**Hand-over note after the visit: tomato harvesting robot**

The customer picks cherry tomatoes for organic greenhouse growers, and builds and repairs its own field equipment. It can't find enough pickers. It wants a harvesting robot that drives itself along the row, picks single fruit and carries them in a crate. It will need five a year.

What they told me:

- **Paths:** soil and gravel, with hoses and stones up to 40 mm high that must pass under the body. Ramps go up to 10 %, and the robot must stand on them with the power off.
- **Room:** base and crate at most 700 mm wide. It turns round in a headland 1.2 m wide, and passes under wires at 1.8 m.
- **Travel:** at least 0.4 m/s.
- **Fruit:** 20 to 35 mm across, hanging 0.5 to 1.15 m above the path and up to 300 mm beyond the robot's side. One side of the aisle per pass is enough. The hand must carry 0.1 kg. Fruit is sold fresh, so no bruises.
- **Crate:** their folding crate, 600 x 400 x 230 mm, with up to 15 kg in it, swapped by hand.
- **Supply:** six hours on a charge. Their chargers are for 25.6 V lithium iron phosphate batteries.
- **Mass:** at most 65 kg without fruit, as two people lift it into a van.
- **Surroundings:** damp, dripping leaves, up to 40 °C. It isn't hosed down.
- **Safety:** people work in the same aisle. An emergency stop must halt all motion, and nothing may drop or roll afterwards.
- **Service:** their own fitters, with hand tools. Battery, fuses and electronics must be reached without taking the machine apart.

The maker is a small sheet-metal and machining shop. Five a year won't carry moulds or press tools, and its deburring drum takes pieces up to 300 mm long.

---

**What the aisle asks of the machine**

I take 70 kg with a full crate, or 687 N. Axes: x towards the plants, y to the rear, z up.

- Turning on the spot drags all four tyres sideways. At a friction of 0.6 each side must push 0.6 x 687 x 238 / (2 x 243) = 202 N, which is 26 N m at a 130 mm wheel radius.
- A 10 % ramp with 5 % rolling drag takes 103 N, or 6.7 N m a side.
- If the arm snags, the lift's driver trips 30 N above or below the arm's weight.
- A hard stop at 0.6 g tips the mast and arm, about 12 kg at 0.65 m, with 46 N m.

**Design decisions**

1. **Steer by skidding.** Car steering with the outer wheel at 35 degrees on this 476 mm wheelbase needs a circle of about 1.9 m. Four fixed wheels turn within 0.93 m. Air tyres of 260 x 85 mm replace springs.

2. **One gearmotor a side, with a chain to each wheel.** On rough ground one wheel may take a side's whole torque, so four motors would each need full size: two more at 3.9 kg. Each gearmotor gives 25 N m continuously and 40 N m at peak, with a spring brake. A turn on hard ground slightly exceeds the continuous rating, so turns must be short.

3. **Lead the chain pull into the side wall.** On a 24.4 mm sprocket radius, 40 N m pulls 1,640 N. Held only at the gearhead, the outer chain would have a 51 mm lever and put 84 N m into bracket and floor. A 6804 bearing in an 8 mm plate on the wall carries the shaft's end, and two ties join that plate to the bracket. The 20 mm C45 axles see up to 1,640 x 34 / 785 = 71 MPa in bending at the inner bearing.

4. **Make the body a screwed tub.** The 3 mm 5052 sides have rolled corners and inward lips, which carry deck, mast and crate. Two bent bearers hold the crate, and flared guides 3 mm off its outline centre it.

5. **Get height from a mast and reach from level joints.** In an arm with pitching joints, the four outer servos and the fruit alone load the shoulder with 1.9 N m at full stretch, before any link, against 2.1 N m continuous. With upright axes, weight puts no torque on shoulder, elbow or wrist yaw on level ground, and the lift's brake holds the arm up when power goes.

6. **Lift by belt, between two columns.** A screw of 5 mm lead would turn at 1,800 rpm for 150 mm/s, with an open greased thread above organic fruit. A T5 belt stays dry. One column carries the profile rail, the other the idlers, 109 mm apart face to face. The mast stands on an 8 mm plate.

7. **At shoulder and elbow, let bearings carry the arm and horns only turn it.** The shoulder's two bearings are 80 mm apart. The arm's estimated 5.5 N m loads each with 69 N; a snag raises that to (5.5 + 30 x 0.63) / 0.08 = 305 N. The elbow's are 65 mm apart and see about 266 N. Both upper bearings sit in bridges that are tightened last, so misalignment doesn't load the horns.

8. **Keep the spoons parallel.** Fingers fixed to their cranks would tilt 27.5 degrees each over the stroke and push the fruit out. Paired 48 mm links prevent that, and 24-tooth gears move both sides together. The gap runs from 13 mm in the dishes to 47 mm at the rims.

9. **Twist the fruit off.** A small servo turns the hand 120 degrees each way. The spoons lie 12 mm above its axis, so lift and wrist yaw must follow to keep the fruit on its spot.

**Axis by axis: needed and available**

Arm masses are estimates; joints reach full speed in 0.25 s.

| Axis | Needed | Continuous / peak |
|---|---|---|
| Lift | 27 N | 60 / 120 N |
| Shoulder | 1.5 N m | 2.1 / 6 N m |
| Elbow | 0.8 N m | 0.8 / 4 N m |
| Wrist yaw | 0.1 N m | 0.8 / 2 N m |
| Twist | stalk's torque, to be tested | 0.8 / 1 N m |
| Grip, 4 N | 2 x 4 x 0.048 = 0.38 N m | 0.4 / 0.8 N m |

**Keeping electrics dry and leads free**

- Covers and hatches lie on closed foam rings, squeezed from 3 to 2 mm by spacers. The floor has drains. A fan blows filtered air in at the rear; it leaves downward under the nose.
- Either of two stop buttons opens a contactor and the drivers' safe-torque-off inputs, and the brakes close. The one on the nose is 0.3 m above the path, too low for someone standing beside the arm, so the second sits 1.1 m up on the mast, on the side away from the arm. Its lead rises inside the front column and enters its sealed box from behind.
- Coding pins key each limit sensor's plug and each driver's to its own socket. Without them the two sensors' plugs would fit each other's sockets, and so would the two drivers'; with the sensors swapped, the lift would take its top for its bottom.
- Leads with moulded plugs pass the deck in split glands, or rise inside the front column. The arm cable hangs in a free loop from the front column. The lift motor's hangs loose 14 mm outside a front tyre and must be led inside.

**Making five a year**

- Sheet parts: laser and press brake, with rolls for the tub's corners; no dedicated tools. The end plates are 276 mm wide and fit the drum; longer bent parts have their edges brushed by hand.
- Carriage, shoulder mount and idler blocks: milled 6061.
- Axles, housings, hubs and bushes: turned.
- Columns: sawn from stock T-slot profile.
- Fingers, root blocks and wrist cap: printed PETG, quickly replaced.
- Bought: wheels, chains, bearings, gearmotors, rail, belt, servos, drivers, sensors, battery and crate.

**Assembly and service**

1. Set the drives on the floor pan; add the sides with their axles; close the chains; fit end plates and wheels.
2. Fit battery and trays.
3. Build the mast on the bench, screw it on, and plug in its leads through the open deck.
4. Fit covers, crate bearers and hatches.
5. Hang the arm; tighten its bridges with the arm propped. Set the crate in last.

Battery, fuses and drivers lie under the rear lid, computer and control board under the nose cover. Both lift off with the mast in place; for the lid, the crate and its bearers come off first.

**Check against the brief**

- Width: met, 627 of 700 mm over the crate's guides, with the arm folded over the crate.
- Headland: met, 0.93 m circle in 1.2 m with the arm folded.
- Height: met, 1.58 of 1.8 m with aerials.
- Obstacles: met, 52 mm under the lowest screw heads for 40 mm, less tyre sinkage.
- Speed: met, 0.5 m/s against 0.4.
- Ramp: drive torque met, 6.7 of 25 N m; brake hold to be tested.
- Picking height: met, 0.445 to 1.305 m for 0.5 to 1.15 m, between the limit sensors.
- Reach: met, 388 mm for 300 mm, beyond the crate's guides at the spoons' middle.
- Fruit size: met, a 13 to 47 mm gap for 20 to 35 mm.
- Hand load, 0.1 kg: met at shoulder and elbow, which need 1.5 of 2.1 and 0.8 of 0.8 N m continuous, and only while they speed up; the life of the horns at wrist yaw and twist, which also carry the hand, is to be tested.
- Crate: size and hand swap met, 3 mm inside the guides; 15 kg on rough ground to be tested.
- Six hours: to be tested. 768 Wh allows 128 W on average, and the standing loads take about 42 W.
- Charger voltage: met, 25.6 V.
- Mass: met, an estimated 55 of 65 kg. The 48 kg budget is overrun and must be corrected.
- Damp and 40 °C: to be tested; four of the five servos still need drip covers.
- Emergency stop: to be tested. On a ramp 5.5 x 0.1 = 0.55 N m can swing the unbraked shoulder, smaller torques the elbow and wrist yaw, and the grip can open; unless gear friction holds them, they need brakes.
- People in the aisle: not shown; contact forces and a safety scanner must be worked out.
- Service access: met, by 13 screws at the lid and 9 at the nose.
- Bruising: to be tested. Let go just above the rim, fruit falls about 0.3 m into an empty crate. It needs a soft liner, not yet in the model.

Open points and accepted limits:

- The twist horn has no bearing of its own. By estimate, a sideways pull above 2 N overloads it, so fruit is drawn away along the fingers and this servo is a wearing part. It needs a bearing like the elbow's.
- Friction under four M6 screws holds each axle housing against chain and ground: (1,640 + 308) / 4 / 0.15 = 3.2 kN of preload each, or 4 N m of torque. Tightening a chain means taking its wheel off.
- Below 300 mm on the lift's scale, the free cable ends the shoulder's swing at 45 degrees forward of sideways. For the lowest 90 mm the elbow must stay clear of the crate. The controller must enforce both.

design.py (build123d, millimetres) builds the pieces and their assembly, and ends with product, the parts list, where each made piece names the folder of its shop programs. Its other words: bodies: what moves as one, the first standing still; joins: how the copies of a body hold; joints: a tree, each at 0 in the pose drawn; after: joints that move first; stops: copies that meet at the end of a range; loops: pins that close a linkage; couples: gears, screws, belts and cables; rolls: how it runs on the floor; cables: drawn only; order: each copy with the way it comes from, and how far; show: about six seconds of the product at work; along: threaded on before the wire is fixed; carries: the load of its use; yearly: how many are made in a year; spec: the ratings, loads, sizes and flows of such a product; drives: what moves each axis; tools: tool points with their payload. Part 1 of 5:

FILE: design.py
"""Cherry tomato harvester: a skid-steered base with a crate, a belt-driven lift and a level five-servo arm."""

import math
from contextlib import contextmanager

from build123d import *


# ---------------------------------------------------------------- threads; a screw without a lock nut is set with medium thread locker
PITCH = {2: 0.4, 2.5: 0.45, 3: 0.5, 4: 0.7, 5: 0.8, 6: 1, 8: 1.25, 16: 1.5, 20: 1.5}
CORE = {2: 1.6, 2.5: 2.05, 3: 2.5, 4: 3.3, 5: 4.2, 6: 5, 8: 6.8, 16: 14.5, 20: 18.5}
CLEAR = {2: 2.3, 2.5: 2.8, 3: 3.4, 4: 4.5, 5: 5.5, 6: 6.6, 8: 9}
CLINCH = {3: (4.2, 6.3, 1.5), 4: (5.4, 7.9, 2), 5: (6.4, 8.7, 2), 6: (8.7, 11, 4)}  # shank, body, height
COUNTERBORE = {2.5: 5.2, 3: 6, 5: 10, 6: 12}
WASHERS = {3: (3.2, 7, 0.5), 4: (4.3, 9, 0.8), 5: (5.3, 10, 1), 6: (6.4, 12, 1.6)}  # ISO 7089: bore, outside, thickness
LARGE_WASHERS = {3: (3.2, 9, 0.8), 5: (5.3, 15, 1), 8: (8.4, 24, 2)}  # ISO 7093
RAIL_TAP, LOOP_TAP, AXLE_TAP, POST_TAP, COLUMN_TAP = 16, 15, 18, 12, 22  # depths of blind threads
IDLER_TAP, DRIVE_TAP, CLAMP_TAP, WEB_TAP, BRIDGE_TAP = 14, 10, 7, 11, 10
TIE_TAP, LEDGE_TAP, ELBOW_TAP, CAMERA_TAP = 16, 4.8, 7, 4.5
LEDGE_PITCHES = 1.6  # drilled so much deeper, so that the deck stays shut over them
SEAT_LEAD = 0.4  # the lead-in of a bored bearing seat
EDGE_BREAK = 0.3  # on the open cut edges of sheet and plate, before the coat: tumbled, chamfered or brushed, and drawn square

# ---------------------------------------------------------------- body
HALF, FRONT, CORNER = 190, -421, 50
REAR, REAR_T = 345, 2
FLOOR_Z, NOSE_Z, TOP_Z = 55, 140, 265
WALL, LIP, PLATE, PLATE_BEND = 3, 27, 3, 4
RETURN_X, PANEL_HALF, PANEL_SCREW_X = 120, 138, 129
FRONT_SCREW_Z, REAR_SCREW_Z = (160, 245), (80, 245)
LIP_SCREW_X, LIP_Y = 172, (FRONT + CORNER + 6, REAR - CORNER - 6)
PAN_GAP, SKIRT_Y, SKIRT_LEAN = 0.5, -349, 11
PAN_Z = FLOOR_Z + WALL + PLATE
PAN_SCREW_Y = (-320, -120, 120, 270)
DRAIN_D, DRAINS = 8, [(s * 150, y) for s in (1, -1) for y in (-325, 322)]  # one in each corner of the floor
GASKET_T, GASKET_SQUEEZED, GASKET_W, GASKET_WEB = 3, 2, 17, 3  # closed-cell EPDM under covers and hatches
COVER_SPACER, SPACER_PLAY = {4: 8, 6: 12}, 0.4  # across, by screw; they stop the squeeze at a third
COVER_Z = TOP_Z + GASKET_SQUEEZED
DECK_Z, DECK_LAP, LID_T = COVER_Z + PLATE, 1.5, 2
END_LIP, END_TAB = 12, (44, 20, 8)  # the end plates' lips, and their tabs for the covers' screws: root, tip, past the screw
FRONT_LIP_SCREWS, REAR_LIP_SCREWS = [(0, -376)], [(x, 326) for x in (-105, 0, 105)]
SEAM, LEDGE_T, LEDGE_UNDER, LEDGE_OUT, LEDGE_SCREW_X = 1, 2, 14, 11, (-140, -48, 48, 140)  # a ledge under each seam with the mast foot
NOSE_SCREW_Y, FOOT_SCREW_Y, LID_SCREW_Y = (-354, -334), (-300, -205, -105), 115
HATCH, HATCH_Z, HATCH_T, HATCH_EDGE = (316, 148), 146, 2, 9
HATCH_SCREW_Y, PILLAR_HALF = 100, 30  # the screws ring both chain windows, and lie in the gap between the tyres
HATCH_SCREWS = [(y * HATCH_SCREW_Y, HATCH_Z + z * (HATCH[1] / 2 - HATCH_EDGE)) for y in (-1, 0, 1) for z in (-1, 0, 1) if y or z]
HATCH_OPENING = (2 * (HATCH_SCREW_Y - HATCH_EDGE), HATCH[1] - 4 * HATCH_EDGE)
RAIL_Y, RAIL_SPAN, RAIL_HIGH, RAIL_LEG, RAIL_BAR, RAIL_T, RAIL_EDGE = -396, 284, 58, 34, 19, 24, 3
RAIL_SCREW_X = (RAIL_SPAN - RAIL_LEG) / 2
LOOP_D, LOOP_SPAN, LOOP_OUT, LOOP_R, LOOP_UP = 12, 100, 68, 24, 17
LOOP_BACKING = (130, 22, 6)
LIDAR, LIDAR_Y, LIDAR_HOLES = (60, 46, 46), -395, (44, 24)
STOP_AT, STOP_NECK = (-147, -355), 14
FAN_AT, FAN_SIDE, FAN_T, FAN_HOLES = (0, 195), 60, 25, 50  # it blows in through a filter
FAN_SLOTS, FAN_SLOT_W = ((-24, 24), (-16, 40), (-8, 52), (0, 54), (8, 52), (16, 40), (24, 24)), 4.8
FILTER_T, FILTER_SEAT, FILTER_MAT = 7, 2, (56, 5)
ISOLATOR_AT, CHARGE_AT, PANEL_PART_HOLES = (80, 205), (-80, 205), 22

# ---------------------------------------------------------------- wheels and their drive
TYRE_D, TYRE_W, BEAD_D, RIM_W, RIM_T, LUGS = 260, 85, 127, 66, 2, 36
WHEEL_X, AXLE_Z, HUB_PCD, RIM_PCD, VALVE_Z = 243, TYRE_D / 2, 54, 86, 20
CHAIN_PITCH, ROLLER_D, LINK_H, TEETH, CHAIN_SPAN = 9.525, 6.35, 8.26, 16, 25  # ISO 606 06B-1
CHAIN_R = CHAIN_PITCH / 2 / math.sin(math.pi / TEETH)
AXLE_Y = CHAIN_SPAN * CHAIN_PITCH
SPROCKET_X, SPROCKET_L, TOOTH_W, SPROCKET_HUB = 139, 25, 5.3, 37
CHAIN_X = {-1: SPROCKET_X + SPROCKET_L - TOOTH_W / 2, 1: SPROCKET_X + TOOTH_W / 2}  # front chain, rear chain
AXLE_D, LAND_D, KEY_W, KEY_L, KEY_DEEP, KEYWAY_TOP = 20, 25, 6, 20, 3.5, 12.8  # DIN 6885 key
BEARING_D, BEARING_W, PRESS = 42, 12, 0.02  # 6004
HOUSING_X, HOUSING_L, HOUSING_D, HOUSING_FLANGE, HOUSING_PCD = 170, 56, 54, (98, 8), 84
TAKE_UP, CLAMP_RING = (-1, 5), (76, 8)  # each housing slides along the side wall to tighten its chain
BEARING_GAP, HUB_D, HUB_T = 23, 72, 8
SEAL_W, SEAL_IN = 7, 0.5  # DIN 3760 seal 25 x 42 x 7
AXLE_X = SPROCKET_X + 0.5
LAND_X = HOUSING_X + 2 * BEARING_W + BEARING_GAP
GEARBOX_X, GEARBOX, GEARBOX_HOLES, GEARBOX_PILOT = 110, (90, 70), 70, 50
BRACKET_T, BRACKET_HALF, BRACKET_FOOT, BRACKET_SCREWS = 6, 70, 48, [(144, y) for y in (-56, 0, 56)]
OUTBOARD_D, OUTBOARD_W, OUTBOARD_T, OUTBOARD_SCREWS = 32, 7, 8, (40, 56)  # a 6804 carries the end of the gearhead's shaft, in a plate on the side wall
OUTBOARD_X, OUTBOARD_RELIEF = HALF - WALL - OUTBOARD_T, 28  # only the outer ring touches plate and wall
TIE_D, TIE_Y, TIE_UP, TIE_EAR = 16, 56, 40, 10  # two ties join the bracket's top to that plate, over the chains
TIE_L = OUTBOARD_X - GEARBOX_X - BRACKET_T

# ---------------------------------------------------------------- supply and control
BATTERY, BATTERY_Y, BATTERY_PLAY, STRAP_W, STRAP_T, STRAP_SCREW_X = (197, 166, 170), 185, 1, 40, 2, 116
PAD, PAD_SQUEEZED = (150, STRAP_W, 6), 4
CLEAT, CLEAT_SCREWS = (80, 28, 25), [(-28, 19), (28, 19)]  # the battery's stops: length, foot, height
TRAY_Z, TRAY_T, TRAY_HALF, TRAY_Y, POST_D = 186, 2, 160, (-108, 97), 12
POSTS = [(s * x, y) for x, y in ((123, -77), (62, 77)) for s in (-1, 1)]
NOSE_POST_M, NOSE_POST_L, NOSE_POST_AF, NOSE_POST_DEPTH = 5, 20, 8, 10  # thread, length, across flats, thread from each end
NOSE_TRAY_HALF, NOSE_TRAY_Y = 156, (-410, -300)
NOSE_POSTS = [(s * 146, y) for y in (-402, -378) for s in (-1, 1)]
NOSE_TRAY_Z = NOSE_Z + PLATE + NOSE_POST_L
NOSE_UNITS = {"Computer": ((77, -354), (110, 105, 46))}  # middle on the tray, size
REAR_UNITS = {
    "Wheel driver": ((-36, -55), (130, 100, 32)),
    "Servo converter": ((104, -32), (74, 74, 30)),
    "Lift driver": ((-105, 21), (70, 44, 22)),
    "Router": ((5, 24), (80, 50, 22)),
    "Servo fuses": ((104, 28), (48, 30, 30)),
    "Contactor": ((-124, 73), (44, 44, 40)),
    "Fuse holder": ((0, 77), (60, 24, 24)),
    "Fuse block": ((116, 73), (60, 36, 30)),
}
UNITS = NOSE_UNITS | REAR_UNITS
UNIT_EAR, EAR_T, STANDOFF_D = 6, 2, 4.2
BOARD, BOARD_T, BOARD_AT, BOARD_HOLES, STANDOFF_L = (120, 80), 1.6, (-78, -365), (111, 71), 12
BOARD_PLUGS = {"supply": (-44, 33), "rail": (-33, 33), "coil": (-19, 33), "fan": (-6, 33), "wheels": (9, 33), "lift": (27, 33), "servos": (43, 33),
               "stop": (-40, -33), "low": (-22, -33), "high": (-7, -33), "mast stop": (27, -33), "computer": (40, -33)}

# ---------------------------------------------------------------- crate
CRATE, CRATE_Y, CRATE_Z, CRATE_WALL, CRATE_BASE, CRATE_SILL = (600, 400, 230), 124, 290, 14, 55, 26  # Euro size
LATTICE, DIAMOND = 26, 20
BEARER_T, BEARER_OUT, BEARER_FOOT, BEARER_WEB, BEARER_EDGE = 2, 150, 11, 18, 46  # screws from the crate's middle; the rest from the screws
CRATE_PLAY, FLARE, FLARE_H, FLARE_W, LOCATOR_HALF = 3, 20, 24, 60, 280  # flared guides round the crate's outline
BEARER_Y = (CRATE_Y - BEARER_OUT, CRATE_Y + BEARER_OUT)
LIP_NUT_Y = (*NOSE_SCREW_Y, *FOOT_SCREW_Y, LID_SCREW_Y, *BEARER_Y)

# ---------------------------------------------------------------- mast
FOOT_T, FOOT_Y = 8, (-310, -88)
MAST_Z = TOP_Z + FOOT_T
COLUMN_W, COLUMN_D, COLUMN_L, COLUMN_Y = 70, 35, 1230, (-254.5, -110.5)
SLOT_X, SLOT_W, SLOT_LIP = COLUMN_D / 2, 8.2, 2.5  # slot 8 of the usual T-slot systems
MAST_TOP = MAST_Z + COLUMN_L
GUIDE_FACE, IDLER_FACE = COLUMN_Y[0] + COLUMN_D / 2, COLUMN_Y[1] - COLUMN_D / 2
COLUMN_PORTS, PORT_D, PORT_DEEP, DUCT_D = {"sensor": 11, "aerials": 27}, 12, 10, 14  # ports below the top, and the way up through the foot; plugs pass before the split bushes go in
SLOT_PLAY, CORNER_HOLE = 0.1, 3.5  # of a tongue in a slot; the profile's hollow corners
GUSSET_T, GUSSET_SCREWS = 4, [(COLUMN_Y[0], 12), (COLUMN_Y[1], 14), (COLUMN_Y[1], 58)]
AERIAL_X, AERIAL_Y, AERIAL_L, AERIAL_RISE, AERIAL_STUD = (-24, 0, 24), -224, 112, 35, 8
SMA_D, SMA_PITCH, SMA_NUT = 6.35, 25.4 / 36, (8, 2)  # 1/4-36 UNS
GLANDS = {"arm": ((142, -266), 16), "lift": ((-138, -122), 20), "encoder": ((-146, -162), 20), "camera": ((-146, -203), 20), "limit": ((112, -150), 20), "inertial": ((98, -280), 20)}  # M20: split, and the hole passes a USB-A plug
LEAD_D = 4  # of the sensors and the encoder
HANGER_Z, HANGER_T, HANGER_EYE, HANGER_TURN, ARM_CABLE_D = 892, 4, (-12, -20, 34), 45, 9  # the eye aims the cable's loop clear of the shoulder's sweep
INERTIAL_AT, INERTIAL_BOX = (-82, -258), (80, 48, 26)
STOP_BOX, STOP_BOX_Z, STOP_BOX_EAR = (68, 68, 50), 1100, (42, 4)  # the mast's stop button, at hand height; its ears: screw from the middle, thickness
SLEEVE, SLEEVE_IN, SLEEVE_ROOM = (6, 8, 28), 24, 5  # its lead's way out of the column: bore, outside, length; how far it reaches into the column, and its room in the box
STALK_AT, STALK_SLOPE, STALK_EYE, STALK_L, STALK_TAP, LENS = (-137, -296, 336), 38, 12, 107, 8, (9, 2)
STALK_FOOT = (STALK_AT[0], STALK_AT[1] + 22)
LIFT_CABLE_D, CLIP_AT, CLIP_SLOPE, CLIP_REACH, CLIP_W, CLIP_T = 5.5, (-3, -27), 55, 10, 10, 1.2  # a P-clip holds the lift motor's cable under and behind the marker camera's lens

# ---------------------------------------------------------------- lift
ARM_Z, LIFT_RANGE = 733, (-240, 660)  # top of the arm's servos; buffer to buffer
GUIDE_W, GUIDE_H, GUIDE_PITCH, GUIDE_SCREWS, GUIDE_Z = 15, 10, 40, 26, 440  # miniature rail 15
GUIDE_END, GUIDE_SINK, BLOCK_H, BLOCK_HOLES, BLOCK_TAP, BLOCK_PITCH = 10, 4.5, 16, (25, 20), 4, 60
GUIDE_L = (GUIDE_SCREWS - 1) * GUIDE_PITCH + 2 * GUIDE_END
STRIP, STRIP_TONGUE = (12, 4), 2.2  # a slot bar, whose tongue fills the slot's mouth
GUIDE_HOLE_D, GUIDE_PINS, GUIDE_PIN_L = 3.5, (1, 13, 24), 12  # these holes take spring pins, which set the rail on that tongue's line
CARRIAGE, CARRIAGE_Z, CARRIAGE_SINK = (68, 106, 8), 730, 3.5
CARRIAGE_Y = GUIDE_FACE + BLOCK_H
BLOCK_SCREWS = [(-SLOT_X + x * BLOCK_HOLES[0] / 2, b * BLOCK_PITCH / 2 + z * BLOCK_HOLES[1] / 2) for b in (-1, 1) for x in (-1, 1) for z in (-1, 1)]
BLOCK_W, BLOCK_PIN, DOWEL_PRESS = 32, (3, 12), 0.01  # each block's datum side bears on a pin in the carriage
BLOCK_PINS = [(-SLOT_X + (BLOCK_W + BLOCK_PIN[0]) / 2, b * BLOCK_PITCH / 2) for b in (-1, 1)]
BELT_Y, BELT_W, BELT_PITCH, BELT_T, BELT_TOOTH = -194, 16, 5, 1, 1.2  # T5
PULLEY_TEETH, IDLER_TEETH, ROLLER_OD, IDLER_L = 40, 20, 30, 24
PULLEY_R, IDLER_R = (n * BELT_PITCH / 2 / math.pi for n in (PULLEY_TEETH, IDLER_TEETH))
PULLEY_AT, ROLLER_RISE, KNOB_L = (-70, 468), 64, 40
IDLER_BLOCK, IDLER_X, IDLER_UP, IDLER_STEP = (68, 36, 54), -26, -8, (-5, 12)
IDLER_BLOCK_Z = (353, MAST_TOP - IDLER_BLOCK[1] / 2)
ROLLER_X = IDLER_X - IDLER_R - BELT_T / 2 - ROLLER_OD / 2
ROLLER_Z = (PULLEY_AT[1] - ROLLER_RISE, PULLEY_AT[1] + ROLLER_RISE)
CHEEK_T, DRIVE_T, DRIVE_PAD, DRIVE_REACH, DRIVE_ARM, DRIVE_SPINE = 4, 12, 4, 54, 36, 12
DRIVE_X, DRIVE_Y = -COLUMN_W / 2 - CHEEK_T, BELT_Y - IDLER_L / 2
DRIVE_SCREW_Z = [z + up for z in ROLLER_Z for up in (-12, 12)]
CHEEK_SCREW_Z = [z + up for z in ROLLER_Z for up in (-9, 9)]
LIFT_MOTOR, LIFT_MOTOR_NOSE, LIFT_MOTOR_HOLES = (36, 58, 48), 18, [(x, z) for x in (-12, 12) for z in (-33, 11)]
STOP_BLOCK, STOP_LEG, BUFFER_AT, BUFFER_H = (34, 16, 28), (38, 6), (8, 20), 6
STOP_POST_X, STOP_TONGUE = -5, (16, 36, 2)  # the sensor's lead lies free beside the post; a tongue in the slot keeps the block straight: from, to, deep
SENSOR, SENSOR_AT, SENSOR_HOLES, SENSOR_SINK, SENSOR_LEAD_X = (20, 32, 8), (-4, 4), [(-6.5, 6), (6.5, 6)], 3.5, -8  # it sees the carriage's back across 2 mm, 20 mm before the buffer

# ---------------------------------------------------------------- arm; heights are from the top of the servos
SHOULDER_AT, INNER_L = (72, -160), 160
OUTER_L = 280
SHOULDER_POSE, ELBOW_POSE, YAW_POSE = 52, -78, 16
FREE_LIFT = 300  # from here up the whole arm passes over its cable and the hanger
SMALL = dict(w=28.5, l=46.5, h=34, nose=11.25, horn=20.5, pcd=16, m=2, boss=8)  # X-series bus servo, 430 frame
LARGE = dict(w=33.5, l=58.5, h=44, nose=13.75, horn=26, pcd=22, m=2.5, boss=10)  # X-series bus servo, 540 frame
HORN_H, BOSS_H, BOSS_TAP, SERVO_TAP, SOCKET_X = 2, 1.5, 6, 4, -17
BACK_STEP, BACK_COVER = 2, (-22, -16, 7)  # the cable cover stands proud of a small servo's back: shoulder, nose, half its width
CASE_SCREWS = [(x, y, z - SMALL["h"]) for x, z in ((8, BACK_STEP), (-32, 0)) for y in (-11, 11)]
SIDE_HOLES = [(x, z) for x in (-4, -28) for z in (-11, -23)]
END_HOLES = [(y, z) for y in (-8, 8) for z in (-11, -23)]
BACK_HOLES = [(x, y) for x in (9, -39) for y in (-12.5, 12.5)]
LINK_T, LINK_FLOOR, LINK_TOP, LINK_TAB, LINK_ROOT, LINK_LEG = 2, -56, -2, -29, 46, 16
FLOOR_T, TONGUE_D = 3, 26
FORK_T, PIVOT_GAP, PIVOT_BORE, PIVOT_D, PIVOT_W, PIVOT_PRESS = 3, 2, 5, 16, 5, 0.01  # F625 flanged bearing
FORK_LOW = LINK_FLOOR - PIVOT_GAP - 1  # upper face of a fork's lower cheek
HUB_H, HUB_PILOT_H, HUB_WALL = 6, 2.8, 1.5  # a hub lies between each horn and the upper cheek, which it centres
FORK_HIGH = HORN_H + HUB_H  # lower face of the upper cheek
ELBOW_BORE, ELBOW_D, ELBOW_W, ELBOW_Z, ELBOW_LIP_D = 20, 27, 4, HORN_H + 0.2, 25  # the elbow's upper bearing, a 6704 round its hub
ELBOW_BRIDGE_Z, ELBOW_FOOT = (-14, 0.5, 3.5, 7.2), (37, 61)  # under the foot, under the tail, over the tail, over the ring; the foot along the link
ELBOW_SCREWS = [(x, -7) for x in (42, 56)]
WEB, WEB_X = (70, 24), 77
WEB_SCREWS = [(WEB_X + x, y) for x in (-28, 28) for y in (-6, 6)]
MOUNT_X, MOUNT_WALL, MOUNT_Y = IDLER_X + IDLER_R + BELT_T / 2, (22, 38), CARRIAGE_Y + CARRIAGE[2]
MOUNT_SCREWS, MOUNT_SINK = [(x, z) for x in (6, 16) for z in (-37, -9)], 7
MOUNT_DOWEL, MOUNT_DOWELS, DOWEL_PLAY = (4, 14), [(6, z) for z in (-50, 2)], 0.02  # they set the arm level
BRIDGE_Z, BRIDGE_T, BRIDGE_R, BRIDGE_SCREWS = FORK_HIGH + 9, 4, 14, [(x, y) for x in (0, 13) for y in (-205, -183)]  # the shoulder's upper bearing
STUB_D, STUB_T, STUB_PILOT, STUB_PLAY = 30, 2, 2, 0.02
CLAMP_Z, CLAMP_T, CLAMP_SCREWS = -23, 6, [(y, z) for y in (-13.5, 13.5) for z in (-13, 13)]
ARM_SOCKET_AT, ARM_SOCKET_D, ARM_PLUG_L = (36, -195), 16, 34
LINK_PORT_X = 66  # where the leads enter the outer link
WRIST_T, WRIST_BEND, WRIST_WEB, WRIST_W, WRIST_HOLE_D, WRIST_HOLES = 4, 5, 32, 28, 10, (-14, -28.5, -43)
WRIST_FACE, WRIST_LOW = WRIST_WEB + WRIST_T, LINK_FLOOR - PIVOT_GAP
CAP_X, CAP_W, CAP_Z, CAP_APRON, CAP_SCREWS = (-19, 44.5), 40, (1, 15), -32, [(y, -21.5) for y in (-9.5, 9.5)]
CAP_FIELD, CAP_FIELD_X, CAP_FIELD_DEEP = (44, 29, 5), 9, 0.3  # the sunk field on the cap's top
CAMERA, CAMERA_Z, CAMERA_TILT = (6, 28, 10), -10, 21  # it looks at the middle of the spoons
CAMERA_SCREW_Y, CAMERA_WINDOW, HOOD_T = (-11.5, 11.5), (18, 6), 2.5  # two screws draw its face against the cap's hood
HEAD_SINK = 3  # for the heads of the cap's screws
TWIST_X, TWIST_PAD, PAD_SINK = 43, 7, 4  # face of the twist servo
TWIST_Z = WRIST_LOW - WRIST_T - TWIST_PAD - SMALL["nose"]

# ---------------------------------------------------------------- gripper; from between the gears, on top of its servo
GRIP_X, GRIP_TOP, GRIP_T = 86, TWIST_Z + SMALL["h"] / 2, 3
GRIP_BACK = TWIST_X + HORN_H - GRIP_X
MODULE, GEAR_TEETH, GEAR_W, GEAR_HUB, BACKLASH = 1, 24, 3, 2, 0.15
GEAR_Y = MODULE * GEAR_TEETH / 2
GRIP_HALF = GEAR_Y + SMALL["w"] / 2
CRANK_L, CRANK_POSE, CRANK_T, GUIDE_OFFSET = 48, 36, 3, (-22, 3)
CRANK_Z = HORN_H + GEAR_HUB + GEAR_W
FOLLOWER_HUB = HORN_H + GEAR_HUB - GRIP_T - 0.1
GRIP_RANGE = (-22, 5.5)
PIN_D, PIN_PLAY, PIN_FOOT, STUD_L = 5, 0.05, 8, 16
FINGER_SCREW_L, PILOT_D = 13, 2.5  # a 2.9 screw that cuts its thread in the printed pieces
ROOT_TOP, ROOT_H, ROOT_FRONT, ROOT_INSIDE = CRANK_Z - 0.6, 20, 7, -20.5
FINGER_Y, FINGER_SET, TENON = -21, 2.5, (11, 5, 12)  # the spoon's rim, from the front pivot; how far the shank leans in
SPOON_X, SPOON, SPOON_SLOT, SPOON_T, SPOON_DISH, SPOON_R = 58, (66, 25), (26, 8), 3, 4, 24

LOW, HIGH = (Align.CENTER, Align.CENTER, Align.MIN), (Align.CENTER, Align.CENTER, Align.MAX)
X, Y, Z = Vector(1, 0, 0), Vector(0, 1, 0), Vector(0, 0, 1)


# ================================================================ features
def at(point, axis=Z, x=None):
    """A place whose z is the axis."""
    return Location(Plane(origin=point, x_dir=x, z_dir=axis))


def ring(d, count, start=0):
    return [(d / 2 * math.cos(a), d / 2 * math.sin(a)) for a in (math.radians(start + 360 / count * k) for k in range(count))]


def corners(size):
    return [(x * size[0] / 2, y * size[1] / 2) for x in (-1, 1) for y in (-1, 1)]


def drill(d, depth):
    """A hole that goes down from each current location."""
    Cylinder(d / 2, depth, align=HIGH, mode=Mode.SUBTRACT)


def tap(d, depth, pitches=3):
    """A blind thread, drilled so many pitches deeper."""
    drill(d, depth)
    drill(CORE[d], depth + pitches * PITCH[d])


def bearing_seat(d, depth):
    drill(d, depth)
    Cone(d / 2, d / 2 + SEAT_LEAD, SEAT_LEAD, align=HIGH, mode=Mode.SUBTRACT)


def block(x, y, z, mode=Mode.ADD):
    """A box between two limits on each axis."""
    with Locations((sum(x) / 2, sum(y) / 2, sum(z) / 2)):
        Box(abs(x[1] - x[0]), abs(y[1] - y[0]), abs(z[1] - z[0]), mode=mode)


def outline(*points):
    """A face through (x, y) corners; a third number rounds that corner."""
    face = Face(Wire.make_polygon([p[:2] for p in points]))
    for x, y, r in (p for p in points if len(p) > 2):
        face = face.fillet_2d(r, [face.vertices().sort_by_distance((x, y, 0))[0]])
    return face if face.normal_at().Z > 0 else -face


def turned(*points):
    """Revolves a section of (radius, z) corners about z."""
    revolve(Plane.XZ * outline(*points), axis=Axis.Z)


def sheet_section(points, t, r):
    """The section of a sheet of thickness t along a middle line, bent to the inside radius r."""
    line = [Vector(p) for p in points]
    ways = [(b - a).normalized() for a, b in zip(line, line[1:])]
    sides = []
    for side in (1, -1):
        shifts = [Z.cross(w) * (side * t / 2) for w in ways]
        bends = [(*tuple(p + (a + b) / (1 + u.dot(v)))[:2], r if u.cross(v).Z * side > 0 else r + t) for p, a, b, u, v in zip(line[1:], shifts, shifts[1:], ways, ways[1:])]
        sides.append([tuple(line[0] + shifts[0])[:2], *bends, tuple(line[-1] + shifts[-1])[:2]])
    return outline(*sides[0], *sides[1][::-1])


def diamonds(x0, x1, y0, y1):
    """The openings of a diamond lattice in a window."""
    cell = outline((DIAMOND / 2, 0), (0, DIAMOND / 2), (-DIAMOND / 2, 0), (0, -DIAMOND / 2))
    across, up = int((x1 - x0) / LATTICE) + 1, int((y1 - y0) / LATTICE) + 1
    cells = [Pos((x0 + x1 + i * LATTICE) / 2, (y0 + y1 + j * LATTICE) / 2) * cell for i in range(-across, across + 1) for j in range(-up, up + 1) if (i + j) % 2 == 0]
    return [f for f in (Sketch(cells) & outline((x0, y0), (x1, y0), (x1, y1), (x0, y1))).faces() if f.area > 20]


# ================================================================ standard parts
def threaded_shank(d, length):
    lead = min(0.12 * d, 0.6)
    return [(0, -length), (d / 2 - lead, -length), (d / 2, lead - length)]


def hexagon_socket(key, top, depth):
    extrude(Pos(0, 0, top) * outline(*ring(key / math.cos(math.pi / 6), 6)), amount=-depth, mode=Mode.SUBTRACT)


def make_cap_screw(d, length):  # ISO 4762
    head, key = {2: (3.8, 1.5), 2.5: (4.5, 2), 3: (5.5, 2.5), 4: (7, 3), 5: (8.5, 4), 6: (10, 5), 8: (13, 6)}[d]
    with BuildPart() as screw:
        turned(*threaded_shank(d, length), (d / 2, 0), (head / 2, 0), (head / 2, 0.9 * d), (head / 2 - 0.1 * d, d), (0, d))
        hexagon_socket(key, d, 0.55 * d)
    return screw.part


def make_button_screw(d, length):  # ISO 7380
    head, key = {3: (5.7, 2), 4: (7.6, 2.5), 5: (9.5, 3), 6: (10.5, 4), 8: (14, 5)}[d]
    with BuildPart() as screw:
        turned(*threaded_shank(d, length), (d / 2, 0), (head / 2, 0), (head / 2, 0.1 * d), (0.42 * head, 0.32 * d), (0.62 * key, 0.55 * d), (0, 0.55 * d))
        hexagon_socket(key, 0.55 * d, 0.35 * d)
    return screw.part


def make_countersunk_screw(d, length):  # ISO 10642
    with BuildPart() as screw:
        turned(*threaded_shank(d, length), (d / 2, -0.62 * d), (1.12 * d, 0), (0, 0))
        hexagon_socket({3: 2, 4: 2.5}[d], 0, 0.4 * d)
    return screw.part


def make_low_screw():  # M6x10 with an ultra-low head, which fits under a hatch
    with BuildPart() as screw:
        turned(*threaded_shank(6, 10), (3, 0), (5, 0), (5, 1.2), (4.7, 1.5), (0, 1.5))
        hexagon_socket(3, 1.5, 2.5)
    return screw.part


def make_dowel(d, length):  # ISO 2338
    r, lead = d / 2, d / 10
    with BuildPart() as dowel:
        turned((0, 0), (r - lead, 0), (r, lead), (r, length - lead), (r - lead, length), (0, length))
    return dowel.part


def make_rail_pin():  # ISO 8752, as it sits in its hole
    r = GUIDE_HOLE_D / 2
    with BuildPart() as pin:
        turned((r - 0.75, -GUIDE_PIN_L), (r - 0.3, -GUIDE_PIN_L), (r, 0.6 - GUIDE_PIN_L), (r, -0.6), (r - 0.3, 0), (r - 0.75, 0))
        Box(GUIDE_HOLE_D, 0.3, GUIDE_PIN_L, align=(Align.MIN, Align.CENTER, Align.MAX), mode=Mode.SUBTRACT)
    return pin.part


def make_set_screw(d, length):  # ISO 4026
    with BuildPart() as screw:
        turned(*threaded_shank(d, length), (d / 2, 0), (0, 0))
        hexagon_socket(d / 2, 0, 3)
    return screw.part


def make_wheel_bolt():  # ISO 4017 M8x12
    with BuildPart() as bolt:
        turned(*threaded_shank(8, 12), (4, 0), (0, 0))
        extrude(outline(*ring(15, 6)), amount=5.3)
    return bolt.part


def make_finger_screw():  # 2.9, cuts its own thread
    with BuildPart() as screw:
        turned((0, -FINGER_SCREW_L), (0.3, -FINGER_SCREW_L), (1.45, 2.3 - FINGER_SCREW_L), (1.45, 0), (2.75, 0), (2.75, 1.4), (1.8, 2.4), (0, 2.4))
        for size in ((2.8, 0.7), (0.7, 2.8)):
            with Locations((0, 0, 2.4)):
                Box(*size, 2.6, mode=Mode.SUBTRACT)
    return screw.part


def make_lock_nut(d):  # ISO 10511
    flats, high, top = {3: (5.5, 2.4, 4), 4: (7, 3.2, 5), 5: (8, 4.7, 6.2)}[d]
    with BuildPart() as nut:
        extrude(outline(*ring(flats / math.cos(math.pi / 6), 6)), amount=high)
        Cylinder(0.47 * flats, top, align=LOW)
        Hole(d / 2)
    return nut.part


def make_aerial_nut():
    flats, high = SMA_NUT
    with BuildPart() as nut:
        extrude(outline(*ring(flats / math.cos(math.pi / 6), 6)), amount=high)
        Hole(SMA_D / 2)
    return nut.part


def make_washer(bore, outside, t):
    with BuildPart() as washer:
        turned((bore / 2, 0), (outside / 2, 0), (outside / 2, t), (bore / 2, t))
    return washer.part


def make_clinch_nut(d):
    shank, body, high = CLINCH[d]
    with BuildPart() as nut:
        turned((d / 2, -0.9), (shank / 2, -0.9), (shank / 2, 0), (body / 2, 0), (body / 2, high), (d / 2, high))
    return nut.part


def make_cover_spacer(d):
    return make_washer(WASHERS[d][0], COVER_SPACER[d], GASKET_SQUEEZED)


def make_standoff():
    return make_washer(3, STANDOFF_D, STANDOFF_L)


def make_nose_post():
    with BuildPart() as standoff:
        Cylinder(0.59 * NOSE_POST_AF, NOSE_POST_L, align=LOW)
        chamfer(standoff.edges().filter_by(GeomType.CIRCLE), 0.08 * NOSE_POST_AF)  # turned ends, which cut the hexagon's corners
        with BuildSketch():
            RegularPolygon(NOSE_POST_AF / 2, 6, major_radius=False, rotation=30)
        extrude(amount=NOSE_POST_L, mode=Mode.INTERSECT)
        with Locations((0, 0, 0), (0, 0, NOSE_POST_L - NOSE_POST_DEPTH)):
            Cylinder(NOSE_POST_M / 2, NOSE_POST_DEPTH, align=LOW, mode=Mode.SUBTRACT)
    return standoff.part


def make_hanger_screw():
    return make_finger_screw()


def make_pivot_stud():
    with BuildPart() as stud:
        turned((0, 0), (1.5, 0), (1.5, STUD_L - 0.36), (1.14, STUD_L), (0, STUD_L))
    return stud.part


def make_insert():
    with BuildPart() as insert:
        turned((1.5, -5), (2, -5), (2, 0), (1.5, 0))
    return insert.part


def make_slot_nut():  # for slot 8; it bears on the lips at z = 0
    with BuildPart() as nut:
        Box(16, 13, 4, align=HIGH)
        Box(16, SLOT_W - 0.4, 1.5, align=LOW)
        Hole(5 / 2)
    return nut.part


def make_gland(d, bore):
    flats, top = {16: (19, 25), 20: (24, 22)}[d]
    with BuildPart() as gland:
        turned((0, -8), (d / 2, -8), (d / 2, 0), (0.4 * flats, 0), (0.4 * flats, 5.5), (0.55 * flats, 5.5), (0.55 * flats, top - 6), (0.4 * flats, top), (0, top))
        extrude(outline(*ring(flats / math.cos(math.pi / 6), 6)), amount=3.5)
        Hole(bore / 2)
    return gland.part


def make_split_gland(lead):  # its halves close round a lead that has its plug; they are drawn in one with the slit insert
    with BuildPart() as gland:
        add(make_gland(20, lead))
        with Locations((0, 0, 5.5)):
            Box(0.3, 40, 20, align=LOW, mode=Mode.SUBTRACT)
    return gland.part


def make_cable_clip():
    """A P-clip, screwed shut; the cable runs along its y."""
    r = LIFT_CABLE_D / 2 + CLIP_T
    with BuildPart() as clip:
        with BuildSketch(Plane.XZ):
            add(outline((-CLIP_W / 2, 0), (CLIP_REACH, 0), (CLIP_REACH, 2 * CLIP_T), (-CLIP_W / 2, 2 * CLIP_T)))
            with Locations((CLIP_REACH, r)):
                Circle(r)
                Circle(LIFT_CABLE_D / 2, mode=Mode.SUBTRACT)
        extrude(amount=CLIP_W / 2, both=True)
        Hole(CLEAR[4] / 2)
    return clip.part


def make_cable_bush(d, length):
    with BuildPart() as bush:
        turned((d / 2 - 1.2, -length), (d / 2, -length), (d / 2, 0), (d / 2 + 1.5, 0), (d / 2 + 1.5, 1.2), (d / 2 - 1.2, 1.2, 0.8))
    return bush.part


def make_port_bush():
    return make_cable_bush(PORT_D, 2.2)


def make_duct_bush():
    return make_cable_bush(DUCT_D, FOOT_T)


def make_sheet_bush():
    return make_cable_bush(DUCT_D, PLATE)


def make_buffer():
    with BuildPart() as buffer:
        Cone(5.9, 7, BUFFER_H, align=HIGH)
    return buffer.part


# ================================================================ body
def side_shell(side):
    """A side of the tub with its rolled corners, its lips, the openings for the axles, and a chain window on each side of the pillar that bears the drive."""
    mid, bend = HALF - WALL / 2, 2 * WALL
    (lip_front, lip_rear), chin = LIP_Y, SKIRT_Y - 2
    with BuildPart() as shell:
        extrude(Pos(0, 0, FLOOR_Z) * sheet_section([(RETURN_X, FRONT + WALL / 2), (mid, FRONT + WALL / 2), (mid, REAR - WALL / 2), (RETURN_X, REAR - WALL / 2)], WALL, CORNER - WALL), amount=TOP_Z - FLOOR_Z)
        undercut = chin - (NOSE_Z - FLOOR_Z - bend) * math.tan(math.radians(SKIRT_LEAN))
        extrude(Plane.YZ * outline((FRONT - 1, NOSE_Z), (undercut, NOSE_Z, 3), (chin, FLOOR_Z + bend), (chin, FLOOR_Z - 1), (FRONT - 1, FLOOR_Z - 1)), amount=HALF + 1, mode=Mode.SUBTRACT)
        for z, way, start in ((TOP_Z, -1, lip_front), (FLOOR_Z, 1, chin)):
            block((HALF - 5, HALF + 1), (start, lip_rear), (z, z + way * bend), Mode.SUBTRACT)
            for y in [lip_rear + WALL / 2] + [start - WALL / 2] * (way < 0):  # bend reliefs
                with BuildSketch(Plane.YZ.offset(HALF + 1)):
                    with Locations((y, z)):
                        SlotOverall(2 * (bend + 2.5), WALL, rotation=90)
                extrude(amount=-5, mode=Mode.SUBTRACT)
            lip = sheet_section([(mid, z + way * (bend + 1)), (mid, z + way * WALL / 2), (HALF - LIP, z + way * WALL / 2)], WALL, WALL)
            extrude(Plane.XZ.offset(-start) * lip, amount=start - lip_rear)
        with BuildSketch(Plane.YZ.offset(HALF)):
            with Locations((0, HATCH_Z)):
                with GridLocations(HATCH_OPENING[0] / 2 + PILLAR_HALF, 0, 2, 1):
                    RectangleRounded(HATCH_OPENING[0] / 2 - PILLAR_HALF, HATCH_OPENING[1], 10)
            with Locations((0, AXLE_Z)):
                Circle(OUTBOARD_RELIEF / 2)
                with Locations(*corners(OUTBOARD_SCREWS)):
                    Circle(CLEAR[6] / 2)
            with Locations(*HATCH_SCREWS):
                Circle(CLINCH[4][0] / 2)
            with Locations(*[(s * (AXLE_Y + sum(TAKE_UP) / 2), AXLE_Z) for s in (1, -1)]):
                SlotCenterToCenter(TAKE_UP[1] - TAKE_UP[0], HOUSING_D + 0.4)
                with Locations(*ring(HOUSING_PCD, 4, 45)):
                    SlotCenterToCenter(TAKE_UP[1] - TAKE_UP[0], CLEAR[6])
        extrude(amount=-WALL, mode=Mode.SUBTRACT)
        with Locations(*[(LIP_SCREW_X, y, TOP_Z) for y in LIP_NUT_Y]):
            drill(CLINCH[6][0], WALL)
        with Locations(*[(LIP_SCREW_X, y, FLOOR_Z + WALL) for y in PAN_SCREW_Y]):
            drill(CLEAR[5] + 0.3, WALL)
        with Locations(*[at((PANEL_SCREW_X, FRONT, z), -Y) for z in FRONT_SCREW_Z], *[at((PANEL_SCREW_X, REAR, z), Y) for z in REAR_SCREW_Z]):
            drill(CLEAR[4] + 0.3, WALL)
        if side < 0:
            mirror(about=Plane.YZ, mode=Mode.REPLACE)
    return shell.part


def make_left_side():
    return side_shell(1)


def make_right_side():
    return side_shell(-1)


LEAN = math.radians(SKIRT_LEAN)
SKIRT_OUT, SKIRT_UP = Vector(0, -math.cos(LEAN), -math.sin(LEAN)), Vector(0, -math.sin(LEAN), math.cos(LEAN))
LOOP_ROOT = Vector(0, SKIRT_Y, PAN_Z - PLATE / 2) + SKIRT_UP * LOOP_UP + SKIRT_OUT * (PLATE / 2)
CLEATS = [Pos(0, BATTERY_Y, PAN_Z) * Rot(0, 0, turn) * Pos(0, BATTERY[1] / 2 + BATTERY_PLAY) for turn in (0, 180)]
CLEAT_NUTS = [tuple((cleat * Pos(*p)).position)[:2] for cleat in CLEATS for p in CLEAT_SCREWS]
PAN_NUTS = [(s * LIP_SCREW_X, y) for s in (1, -1) for y in PAN_SCREW_Y] + [(s * STRAP_SCREW_X, BATTERY_Y) for s in (1, -1)] + CLEAT_NUTS


def make_floor_pan():
    """Floor, skirt and the shelf under the nose, in one sheet. Its edge follows the walls; a bead of sealant closes that joint, the end plates' laps and the bend reliefs, flush with the rim."""
    low, high, inset = PAN_Z - PLATE / 2, NOSE_Z + PLATE / 2, WALL + PAN_GAP
    above_lip = [LOOP_ROOT - SKIRT_UP * (LOOP_UP / 2) + SKIRT_OUT * out for out in (PLATE, -2 * PLATE)]
    with BuildPart() as pan:
        extrude(Plane.YZ * sheet_section([(REAR, low), (SKIRT_Y, low), (SKIRT_Y - (high - low) * math.tan(LEAN), high), (FRONT, high)], PLATE, PLATE_BEND), amount=HALF - inset, both=True)
        with BuildSketch():
            with Locations((0, (FRONT + REAR) / 2)):
                RectangleRounded(2 * (HALF - inset), REAR - FRONT - 2 * inset, CORNER - inset)
            for end, t in ((FRONT, PLATE), (REAR, REAR_T)):  # room for the end plates
                with Locations((0, end)):
                    Rectangle(2 * (PANEL_HALF + PAN_GAP), 2 * (inset + t), mode=Mode.SUBTRACT)
        extrude(amount=TOP_Z, mode=Mode.INTERSECT)
        lip_room = outline((above_lip[0].Y, 0), *[(p.Y, p.Z) for p in above_lip], (LIP_Y[1] + PAN_GAP, above_lip[1].Z), (LIP_Y[1] + PAN_GAP, 0))
        for s in (1, -1):
            extrude(Plane.YZ.offset(s * (HALF - inset)) * lip_room, amount=WALL, both=True, mode=Mode.SUBTRACT)
        with BuildSketch(Plane.XY.offset(PAN_Z)):
            with Locations(*PAN_NUTS):
                Circle(CLINCH[5][0] / 2)
            with Locations(*[(s * x, y) for s in (1, -1) for x, y in BRACKET_SCREWS]):
                Circle(CLEAR[6] / 2)
            with Locations(*POSTS):
                Circle(CLEAR[5] / 2)
            with Locations(*DRAINS):
                Circle(DRAIN_D / 2)
        extrude(amount=-PLATE, mode=Mode.SUBTRACT)
        with BuildSketch(Plane.XY.offset(NOSE_Z)):
            with Locations(*NOSE_POSTS):
                Circle(CLEAR[5] / 2)
            with Locations((0, LIDAR_Y)):
                Circle(DUCT_D / 2)
                with Locations(*corners(LIDAR_HOLES)):
                    Circle(CLEAR[3] / 2)
                with Locations((-90, 0), (90, 0)):  # air outlet
                    with GridLocations(11, 0, 8, 1):
                        SlotOverall(26, 5, rotation=90)
        extrude(amount=PLATE, mode=Mode.SUBTRACT)
        with Locations(*[at(LOOP_ROOT + X * (s * LOOP_SPAN / 2), SKIRT_OUT) for s in (1, -1)]):
            drill(CLEAR[6], PLATE)
    return pan.part


FRONT_FACE, REAR_FACE = FRONT + WALL + PLATE, REAR - WALL - REAR_T  # the end plates' inner faces


def end_plate(t, bend, bottom, heights, face, lip_screws):
    """A plate inside the sides' returns, with z outward. Its top is folded in level with the rim, and bears the cover's gasket and screws."""
    (root, tip, past), top, low = END_TAB, TOP_Z - t / 2, bottom + 0.3
    tabs = [(x, -abs(y - face)) for x, y in lip_screws]
    edge = [p for x, z in tabs for p in ((x - root / 2, -END_LIP, 4), (x - tip / 2, z - past, 4), (x + tip / 2, z - past, 4), (x + root / 2, -END_LIP, 4))]
    with BuildPart() as plate:
        extrude(Plane.YZ * sheet_section([(low, t / 2), (top, t / 2), (top, tabs[0][1] - past)], t, bend), amount=PANEL_HALF, both=True)
        extrude(Plane.XZ * outline((-PANEL_HALF, t), (-PANEL_HALF, -END_LIP, 2), *edge, (PANEL_HALF, -END_LIP, 2), (PANEL_HALF, t)), amount=TOP_Z, both=True, mode=Mode.INTERSECT)
        fillet(plate.edges().filter_by(Axis.Z).group_by(Axis.Y)[0], 2)
        with Locations(*[(s * PANEL_SCREW_X, z, t) for s in (1, -1) for z in heights], *[at((x, TOP_Z, z), Y) for x, z in tabs]):
            drill(CLINCH[4][0], t)
    return plate.part


def make_front_plate():
    return end_plate(PLATE, PLATE_BEND, NOSE_Z, FRONT_SCREW_Z, FRONT_FACE, FRONT_LIP_SCREWS)


def make_rear_plate():
    with BuildPart() as plate:
        add(end_plate(REAR_T, REAR_T, FLOOR_Z, REAR_SCREW_Z, REAR_FACE, REAR_LIP_SCREWS))
        with BuildSketch():
            with Locations(FAN_AT):
                for y, length in FAN_SLOTS:
                    with Locations((0, y)):
                        SlotOverall(length, FAN_SLOT_W)
                with Locations(*corners((FAN_HOLES, FAN_HOLES))):
                    Circle(CLEAR[4] / 2)
            with Locations(ISOLATOR_AT, CHARGE_AT):
                Circle(12.5)
                with Locations((0, -PANEL_PART_HOLES), (0, PANEL_PART_HOLES)):
                    Circle(CLEAR[4] / 2)
        extrude(amount=REAR_T, mode=Mode.SUBTRACT)
    return plate.part


HATCH_HOLES = [(y, z - HATCH_Z) for y, z in HATCH_SCREWS]


def make_side_hatch():
    with BuildPart() as hatch:
        with BuildSketch():
            RectangleRounded(*HATCH, 10)
            with Locations(*HATCH_HOLES):
                Circle(CLEAR[4] / 2, mode=Mode.SUBTRACT)
        extrude(amount=HATCH_T)
    return hatch.part


def make_hatch_gasket():  # at its free thickness
    with BuildPart() as gasket:
        with BuildSketch():
            RectangleRounded(2 * (HATCH_SCREW_Y + HATCH_EDGE), HATCH[1], HATCH_EDGE)
            RectangleRounded(*HATCH_OPENING, 10, mode=Mode.SUBTRACT)
            with Locations(*HATCH_HOLES):
                Circle((COVER_SPACER[4] + SPACER_PLAY) / 2, mode=Mode.SUBTRACT)
        extrude(amount=GASKET_T)
    return gasket.part


COLUMN_SCREWS = [(x, y) for y in COLUMN_Y for x in (-SLOT_X, SLOT_X)]
FOOT_SCREWS = [(s * LIP_SCREW_X, y) for s in (1, -1) for y in FOOT_SCREW_Y]
NOSE_SCREWS = [(s * LIP_SCREW_X, y) for s in (1, -1) for y in NOSE_SCREW_Y]
INERTIAL_SCREWS = [(INERTIAL_AT[0], INERTIAL_AT[1] + s * (INERTIAL_BOX[0] / 2 + UNIT_EAR)) for s in (1, -1)]

STALK_SCREWS = [(STALK_FOOT[0] + x, STALK_FOOT[1]) for x in (-8, 8)]


LEDGES = [Pos(0, edge, TOP_Z - LEDGE_T) * Rot(0, 0, turn) for edge, turn in zip(FOOT_Y, (180, 0))]  # y points away from the mast
LEDGE_HOLES, LEDGE_NUTS = ([(x, y) for x in LEDGE_SCREW_X] for y in (-LEDGE_UNDER / 2, LEDGE_OUT))
LID_SCREWS = [(s * LIP_SCREW_X, y) for s in (1, -1) for y in (LID_SCREW_Y, *BEARER_Y)]
NOSE_SEAM_SCREWS, LID_SEAM_SCREWS = ([tuple((ledge * Pos(*p)).position)[:2] for p in LEDGE_NUTS] for ledge in LEDGES)
NOSE = dict(end=FRONT, seam=FOOT_Y[0] - SEAM, screws={6: NOSE_SCREWS, 4: FRONT_LIP_SCREWS + NOSE_SEAM_SCREWS}, tabs=FRONT_LIP_SCREWS)
LID = dict(end=REAR, seam=FOOT_Y[1] + SEAM, screws={6: LID_SCREWS, 4: REAR_LIP_SCREWS + LID_SEAM_SCREWS}, tabs=REAR_LIP_SCREWS)


def cover_outline(cover, out, short=0):
    """The tub's outline grown by so much, from its end to the seam with the mast foot."""
    way = math.copysign(1, cover["end"])
    half, end, seam = HALF + out, cover["end"] + way * out, cover["seam"] + way * short
    return outline((-half, end, CORNER + out), (half, end, CORNER + out), (half, seam, 2), (-half, seam, 2))


def deck_cover(cover, t, *holes):
    with BuildPart() as plate:
        with BuildSketch():
            add(cover_outline(cover, DECK_LAP))
            for spots, d in (*[(spots, CLEAR[m]) for m, spots in cover["screws"].items()], *holes):
                with Locations(*spots):
                    Circle(d / 2, mode=Mode.SUBTRACT)
        extrude(amount=t)
    return plate.part


def make_nose_cover():
    """It lifts off with the stop button on its lead, and lays open the control board and the computer."""
    return deck_cover(NOSE, PLATE, ([(-RAIL_SCREW_X, RAIL_Y), (RAIL_SCREW_X, RAIL_Y)], CLEAR[6]), ([STOP_AT], 22.3))  # IEC 60947-5-1 panel hole


def make_battery_lid():
    """It lays open the battery, the fuses and the drivers."""
    return deck_cover(LID, LID_T)


def deck_gasket(cover):
    """A closed ring at its free thickness. It lies on the sides' lips, the corners' edges, the end plate's lip and the ledge, and goes round every screw."""
    with BuildPart() as gasket:
        with BuildSketch():
            add(cover_outline(cover, 0))
            add(cover_outline(cover, -GASKET_W, LEDGE_OUT - SEAM), mode=Mode.SUBTRACT)
            for x, y in cover["tabs"]:
                with Locations((x, (y + cover["end"]) / 2)):
                    Rectangle(COVER_SPACER[4] + 2 * GASKET_WEB, abs(y - cover["end"]))
            for m, spots in cover["screws"].items():
                with Locations(*spots):
                    Circle(COVER_SPACER[m] / 2 + GASKET_WEB)
                    Circle((COVER_SPACER[m] + SPACER_PLAY) / 2, mode=Mode.SUBTRACT)
        extrude(amount=GASKET_T)
    return gasket.part


def make_nose_gasket():
    return deck_gasket(NOSE)


def make_lid_gasket():
    return deck_gasket(LID)


def make_deck_ledge():
    """It spans between the sides' lips, level with them, and closes the rim under a seam. Ledges and mast foot are bedded in sealant that stays soft."""
    half = HALF - LIP - PAN_GAP
    with BuildPart() as ledge:
        with BuildSketch():
            add(outline((-half, -LEDGE_UNDER, 1), (half, -LEDGE_UNDER, 1), (half, LEDGE_OUT, 1), (-half, LEDGE_OUT, 1)))
            with Locations(*LEDGE_NUTS):
                Circle(END_TAB[2])
                Circle(CLINCH[4][0] / 2, mode=Mode.SUBTRACT)
            with Locations(*LEDGE_HOLES):
                Circle(CLEAR[3] / 2, mode=Mode.SUBTRACT)
        extrude(amount=LEDGE_T)
    return ledge.part


def make_front_rail():
    out, inside, under = RAIL_SPAN / 2, RAIL_SPAN / 2 - RAIL_LEG, RAIL_HIGH - RAIL_BAR
    with BuildPart() as rail:
        extrude(outline((-out, 0, 4), (-inside, 0, 4), (-inside, under, 10), (inside, under, 10), (inside, 0, 4), (out, 0, 4), (out, RAIL_HIGH, 26), (-out, RAIL_HIGH, 26)), amount=RAIL_T)
        fillet(rail.edges().group_by(Axis.Z)[0] + rail.edges().group_by(Axis.Z)[-1], RAIL_EDGE)
        with Locations(*[at((s * RAIL_SCREW_X, 0, RAIL_T / 2), -Y) for s in (1, -1)]):
            tap(6, RAIL_TAP)
    return rail.part


def make_guard_loop():
    with BuildPart() as loop:
        with BuildLine():
            FilletPolyline((-LOOP_SPAN / 2, 0), (-LOOP_SPAN / 2, LOOP_OUT), (LOOP_SPAN / 2, LOOP_OUT), (LOOP_SPAN / 2, 0), radius=LOOP_R)
        with BuildSketch(Plane.XZ):
            with Locations((-LOOP_SPAN / 2, 0)):
                Circle(LOOP_D / 2)
        sweep()
        with Locations(*[at((s * LOOP_SPAN / 2, 0, 0), -Y) for s in (1, -1)]):
            tap(6, LOOP_TAP)
    return loop.part


def make_loop_backing():
    with BuildPart() as backing:
        with BuildSketch():
            RectangleRounded(*LOOP_BACKING[:2], 4)
            with GridLocations(LOOP_SPAN, 0, 2, 1):
                Circle(CLEAR[6] / 2, mode=Mode.SUBTRACT)
        extrude(amount=LOOP_BACKING[2])
    return backing.part


BEARER_H = CRATE_Z - COVER_Z - LID_T


def flare(start, wall):
    """The section of a guide that runs out from the bearer's top and rises beside the crate's wall."""
    top, root = BEARER_H - BEARER_T / 2, wall + CRATE_PLAY + BEARER_T / 2
    return sheet_section([(start - 1, top), (root, top), (root + FLARE_H * math.tan(math.radians(FLARE)), top + FLARE_H)], BEARER_T, BEARER_T)


def crate_bearer(half, guides):
    """A Z section under a long wall of the crate, with guides at these places along it; its y points outward."""
    low, top, foot = BEARER_T / 2, BEARER_H - BEARER_T / 2, HALF - BEARER_T
    with BuildPart() as bearer:
        extrude(Plane.YZ * sheet_section([(-BEARER_FOOT, low), (BEARER_WEB, low), (BEARER_WEB, top), (BEARER_EDGE, top)], BEARER_T, BEARER_T), amount=half, both=True)
        for x in guides:
            extrude(Plane.YZ.offset(x) * flare(BEARER_EDGE, CRATE[1] / 2 - BEARER_OUT), amount=FLARE_W / 2, both=True)
        for s in (1, -1):  # clear of the tyres
            extrude(Plane.XZ * outline((s * foot, -1), (s * foot, 4 * BEARER_T, 2), (s * CRATE[0], 4 * BEARER_T), (s * CRATE[0], -1)), amount=BEARER_EDGE, both=True, mode=Mode.SUBTRACT)
        with Locations((-LIP_SCREW_X, 0, BEARER_T), (LIP_SCREW_X, 0, BEARER_T)):
            drill(CLEAR[6], BEARER_T)
    return bearer.part


def make_crate_rest():
    return crate_bearer(HALF - BEARER_T, [0])


def make_crate_locator():
    """The rear bearer, with a guide on both sides of each of the crate's rear corners."""
    with BuildPart() as locator:
        add(crate_bearer(LOCATOR_HALF, [s * (LOCATOR_HALF - FLARE_W) for s in (1, -1)]))
        extrude(Plane.XZ.offset(-BEARER_EDGE) * flare(LOCATOR_HALF, CRATE[0] / 2), amount=BEARER_EDGE - BEARER_WEB - 2.5 * BEARER_T)
        mirror(about=Plane.YZ)
    return locator.part


# ================================================================ wheels and their drive
def make_tyre():
    r, w, bead, seat = TYRE_D / 2, TYRE_W / 2, BEAD_D / 2, RIM_W / 2
    with BuildPart() as tyre:
        with BuildSketch(Plane.XZ):
            with BuildLine():
                Polyline((r - 9, 0), (r - 13, 22), (r - 24, 33), (r - 38, w - 6), (bead + 13, 27), (bead, 22), (bead, seat), (bead + 11, seat))
                ThreePointArc((bead + 11, seat), (r - 36, w), (r - 17, w - 4))
                ThreePointArc((r - 17, w - 4), (r - 9, w - 10), (r - 4, w - 18))
                ThreePointArc((r - 4, w - 18), (r - 1, 12.5), (r, 0))
                mirror(about=Plane.XZ)
            make_face()
            with Locations((r - 1, -15), (r - 1, 15)):
                Rectangle(7, 2.5, mode=Mode.SUBTRACT)
        revolve(axis=Axis.Z)
        gap = Solid.extrude(Plane.XZ.offset(3) * outline((r - 5, 4), (r - 8.5, 24), (r - 19, 35), (r - 24, w + 2), (r + 4, w + 2), (r + 4, 4)), Y * 6)
        add([Rot(0, 0, (k + row / 2) * 360 / LUGS) * Rot(180 * row, 0, 0) * gap for k in range(LUGS) for row in (0, 1)], mode=Mode.SUBTRACT)
    return tyre.part


RIM_BOLTS = ring(RIM_PCD, 4, 22.5)


def make_rim():
    """Two pressed halves, back to back, which their own bolts keep together when the wheel is off its hub."""
    bead, seat, hole = BEAD_D / 2, RIM_W / 2, LAND_D / 2 + 0.1
    with BuildPart() as rim:
        revolve(Plane.XZ * sheet_section([(hole, RIM_T / 2), (RIM_PCD / 2 + 8, RIM_T / 2), (bead - 1, 14), (bead - 1, seat + 1), (bead + 11, seat + 1)], RIM_T, 0.3), axis=Axis.Z)
        mirror(about=Plane.XY)
        with Locations(*ring(HUB_PCD, 4, 45)):
            Hole(CLEAR[8] / 2)
        with Locations(*RIM_BOLTS):
            Hole(CLEAR[6] / 2)
        with Locations(at((bead + 1, 0, VALVE_Z), X)):
            drill(7, 5)
    return rim.part


def make_rim_bolt():  # M6x12, drawn in one with its nut
    across = outline(*ring(10 / math.cos(math.pi / 6), 6))
    with BuildPart() as bolt:
        turned(*threaded_shank(6, 12), (3, 0), (0, 0))
        extrude(across, amount=4)
        extrude(Pos(0, 0, -2 * RIM_T) * across, amount=-5.2)
    return bolt.part


def make_valve():
    with BuildPart() as valve:
        with BuildLine(Plane.XZ):
            FilletPolyline((BEAD_D / 2, VALVE_Z), (BEAD_D / 2 - 16, VALVE_Z), (BEAD_D / 2 - 16, VALVE_Z + 12), radius=6)
        with BuildSketch(Plane.YZ.offset(BEAD_D / 2)):
            with Locations((0, VALVE_Z)):
                Circle(3.5)
        sweep()
        with Locations((BEAD_D / 2 - 16, 0, VALVE_Z + 12)):
            Cylinder(4.5, 10, align=LOW)
    return valve.part


KEY_Z = SPROCKET_X + SPROCKET_L / 2 - AXLE_X


def make_axle():
    land, seat = LAND_X - AXLE_X, WHEEL_X - RIM_T - AXLE_X
    back, r = seat - HUB_T, AXLE_D / 2
    with BuildPart() as axle:
        turned((0, 0), (r - 1, 0), (r, 1), (r, land), (LAND_D / 2 - 0.6, land), (LAND_D / 2, land + 1.5), (LAND_D / 2, back, 2), (HUB_D / 2 - 0.5, back), (HUB_D / 2, back + 0.5),
               (HUB_D / 2, seat - 0.5), (HUB_D / 2 - 0.5, seat), (LAND_D / 2, seat), (LAND_D / 2, seat + 7), (LAND_D / 2 - 1, seat + 8), (0, seat + 8))
        with Locations(*[(*p, seat) for p in ring(HUB_PCD, 4, 45)]):
            drill(8, HUB_T)
        with Locations(at((0, 0, 0), -Z)):
            tap(8, AXLE_TAP)
        with BuildSketch(Plane.YZ.offset(r - KEY_DEEP)):
            with Locations((0, KEY_Z)):
                SlotOverall(KEY_L, KEY_W, rotation=90)
        extrude(amount=KEY_DEEP, mode=Mode.SUBTRACT)
    return axle.part


def make_axle_key():
    with BuildPart() as key:
        with BuildSketch():
            SlotOverall(KEY_L, KEY_W)
        extrude(amount=KEY_W)
    return key.part


def make_bearing_housing():
    r, seat, wall, far = HOUSING_D / 2, (BEARING_D - PRESS) / 2, HALF - HOUSING_X, BEARING_W + BEARING_GAP
    flange, t = HOUSING_FLANGE[0] / 2, HOUSING_FLANGE[1]
    with BuildPart() as housing:
        turned((seat + 0.5, 0), (r - 1, 0), (r, 1), (r, wall), (flange - 0.5, wall), (flange, wall + 0.5), (flange, wall + t - 1), (flange - 1, wall + t), (r, wall + t, 2), (r, HOUSING_L - 1), (r - 1, HOUSING_L),
               (seat + 0.5, HOUSING_L), (seat, HOUSING_L - 0.5), (seat, far), (seat - 2.5, far), (seat - 2.5, BEARING_W), (seat, BEARING_W), (seat, 0.5))
        with Locations(*[(*p, wall + t) for p in ring(HOUSING_PCD, 4, 45)]):
            drill(CLEAR[6], t)
    return housing.part


def make_clamp_ring():
    """It lies inside the side wall, which the housing's screws squeeze between it and the flange."""
    side, t = CLAMP_RING
    with BuildPart() as clamp:
        with BuildSketch():
            RectangleRounded(side, side, 8)
            Circle(HOUSING_D / 2 + 0.3, mode=Mode.SUBTRACT)
            with Locations(*ring(HOUSING_PCD, 4, 45)):
                Circle(6 / 2, mode=Mode.SUBTRACT)
        extrude(amount=t)
    return clamp.part
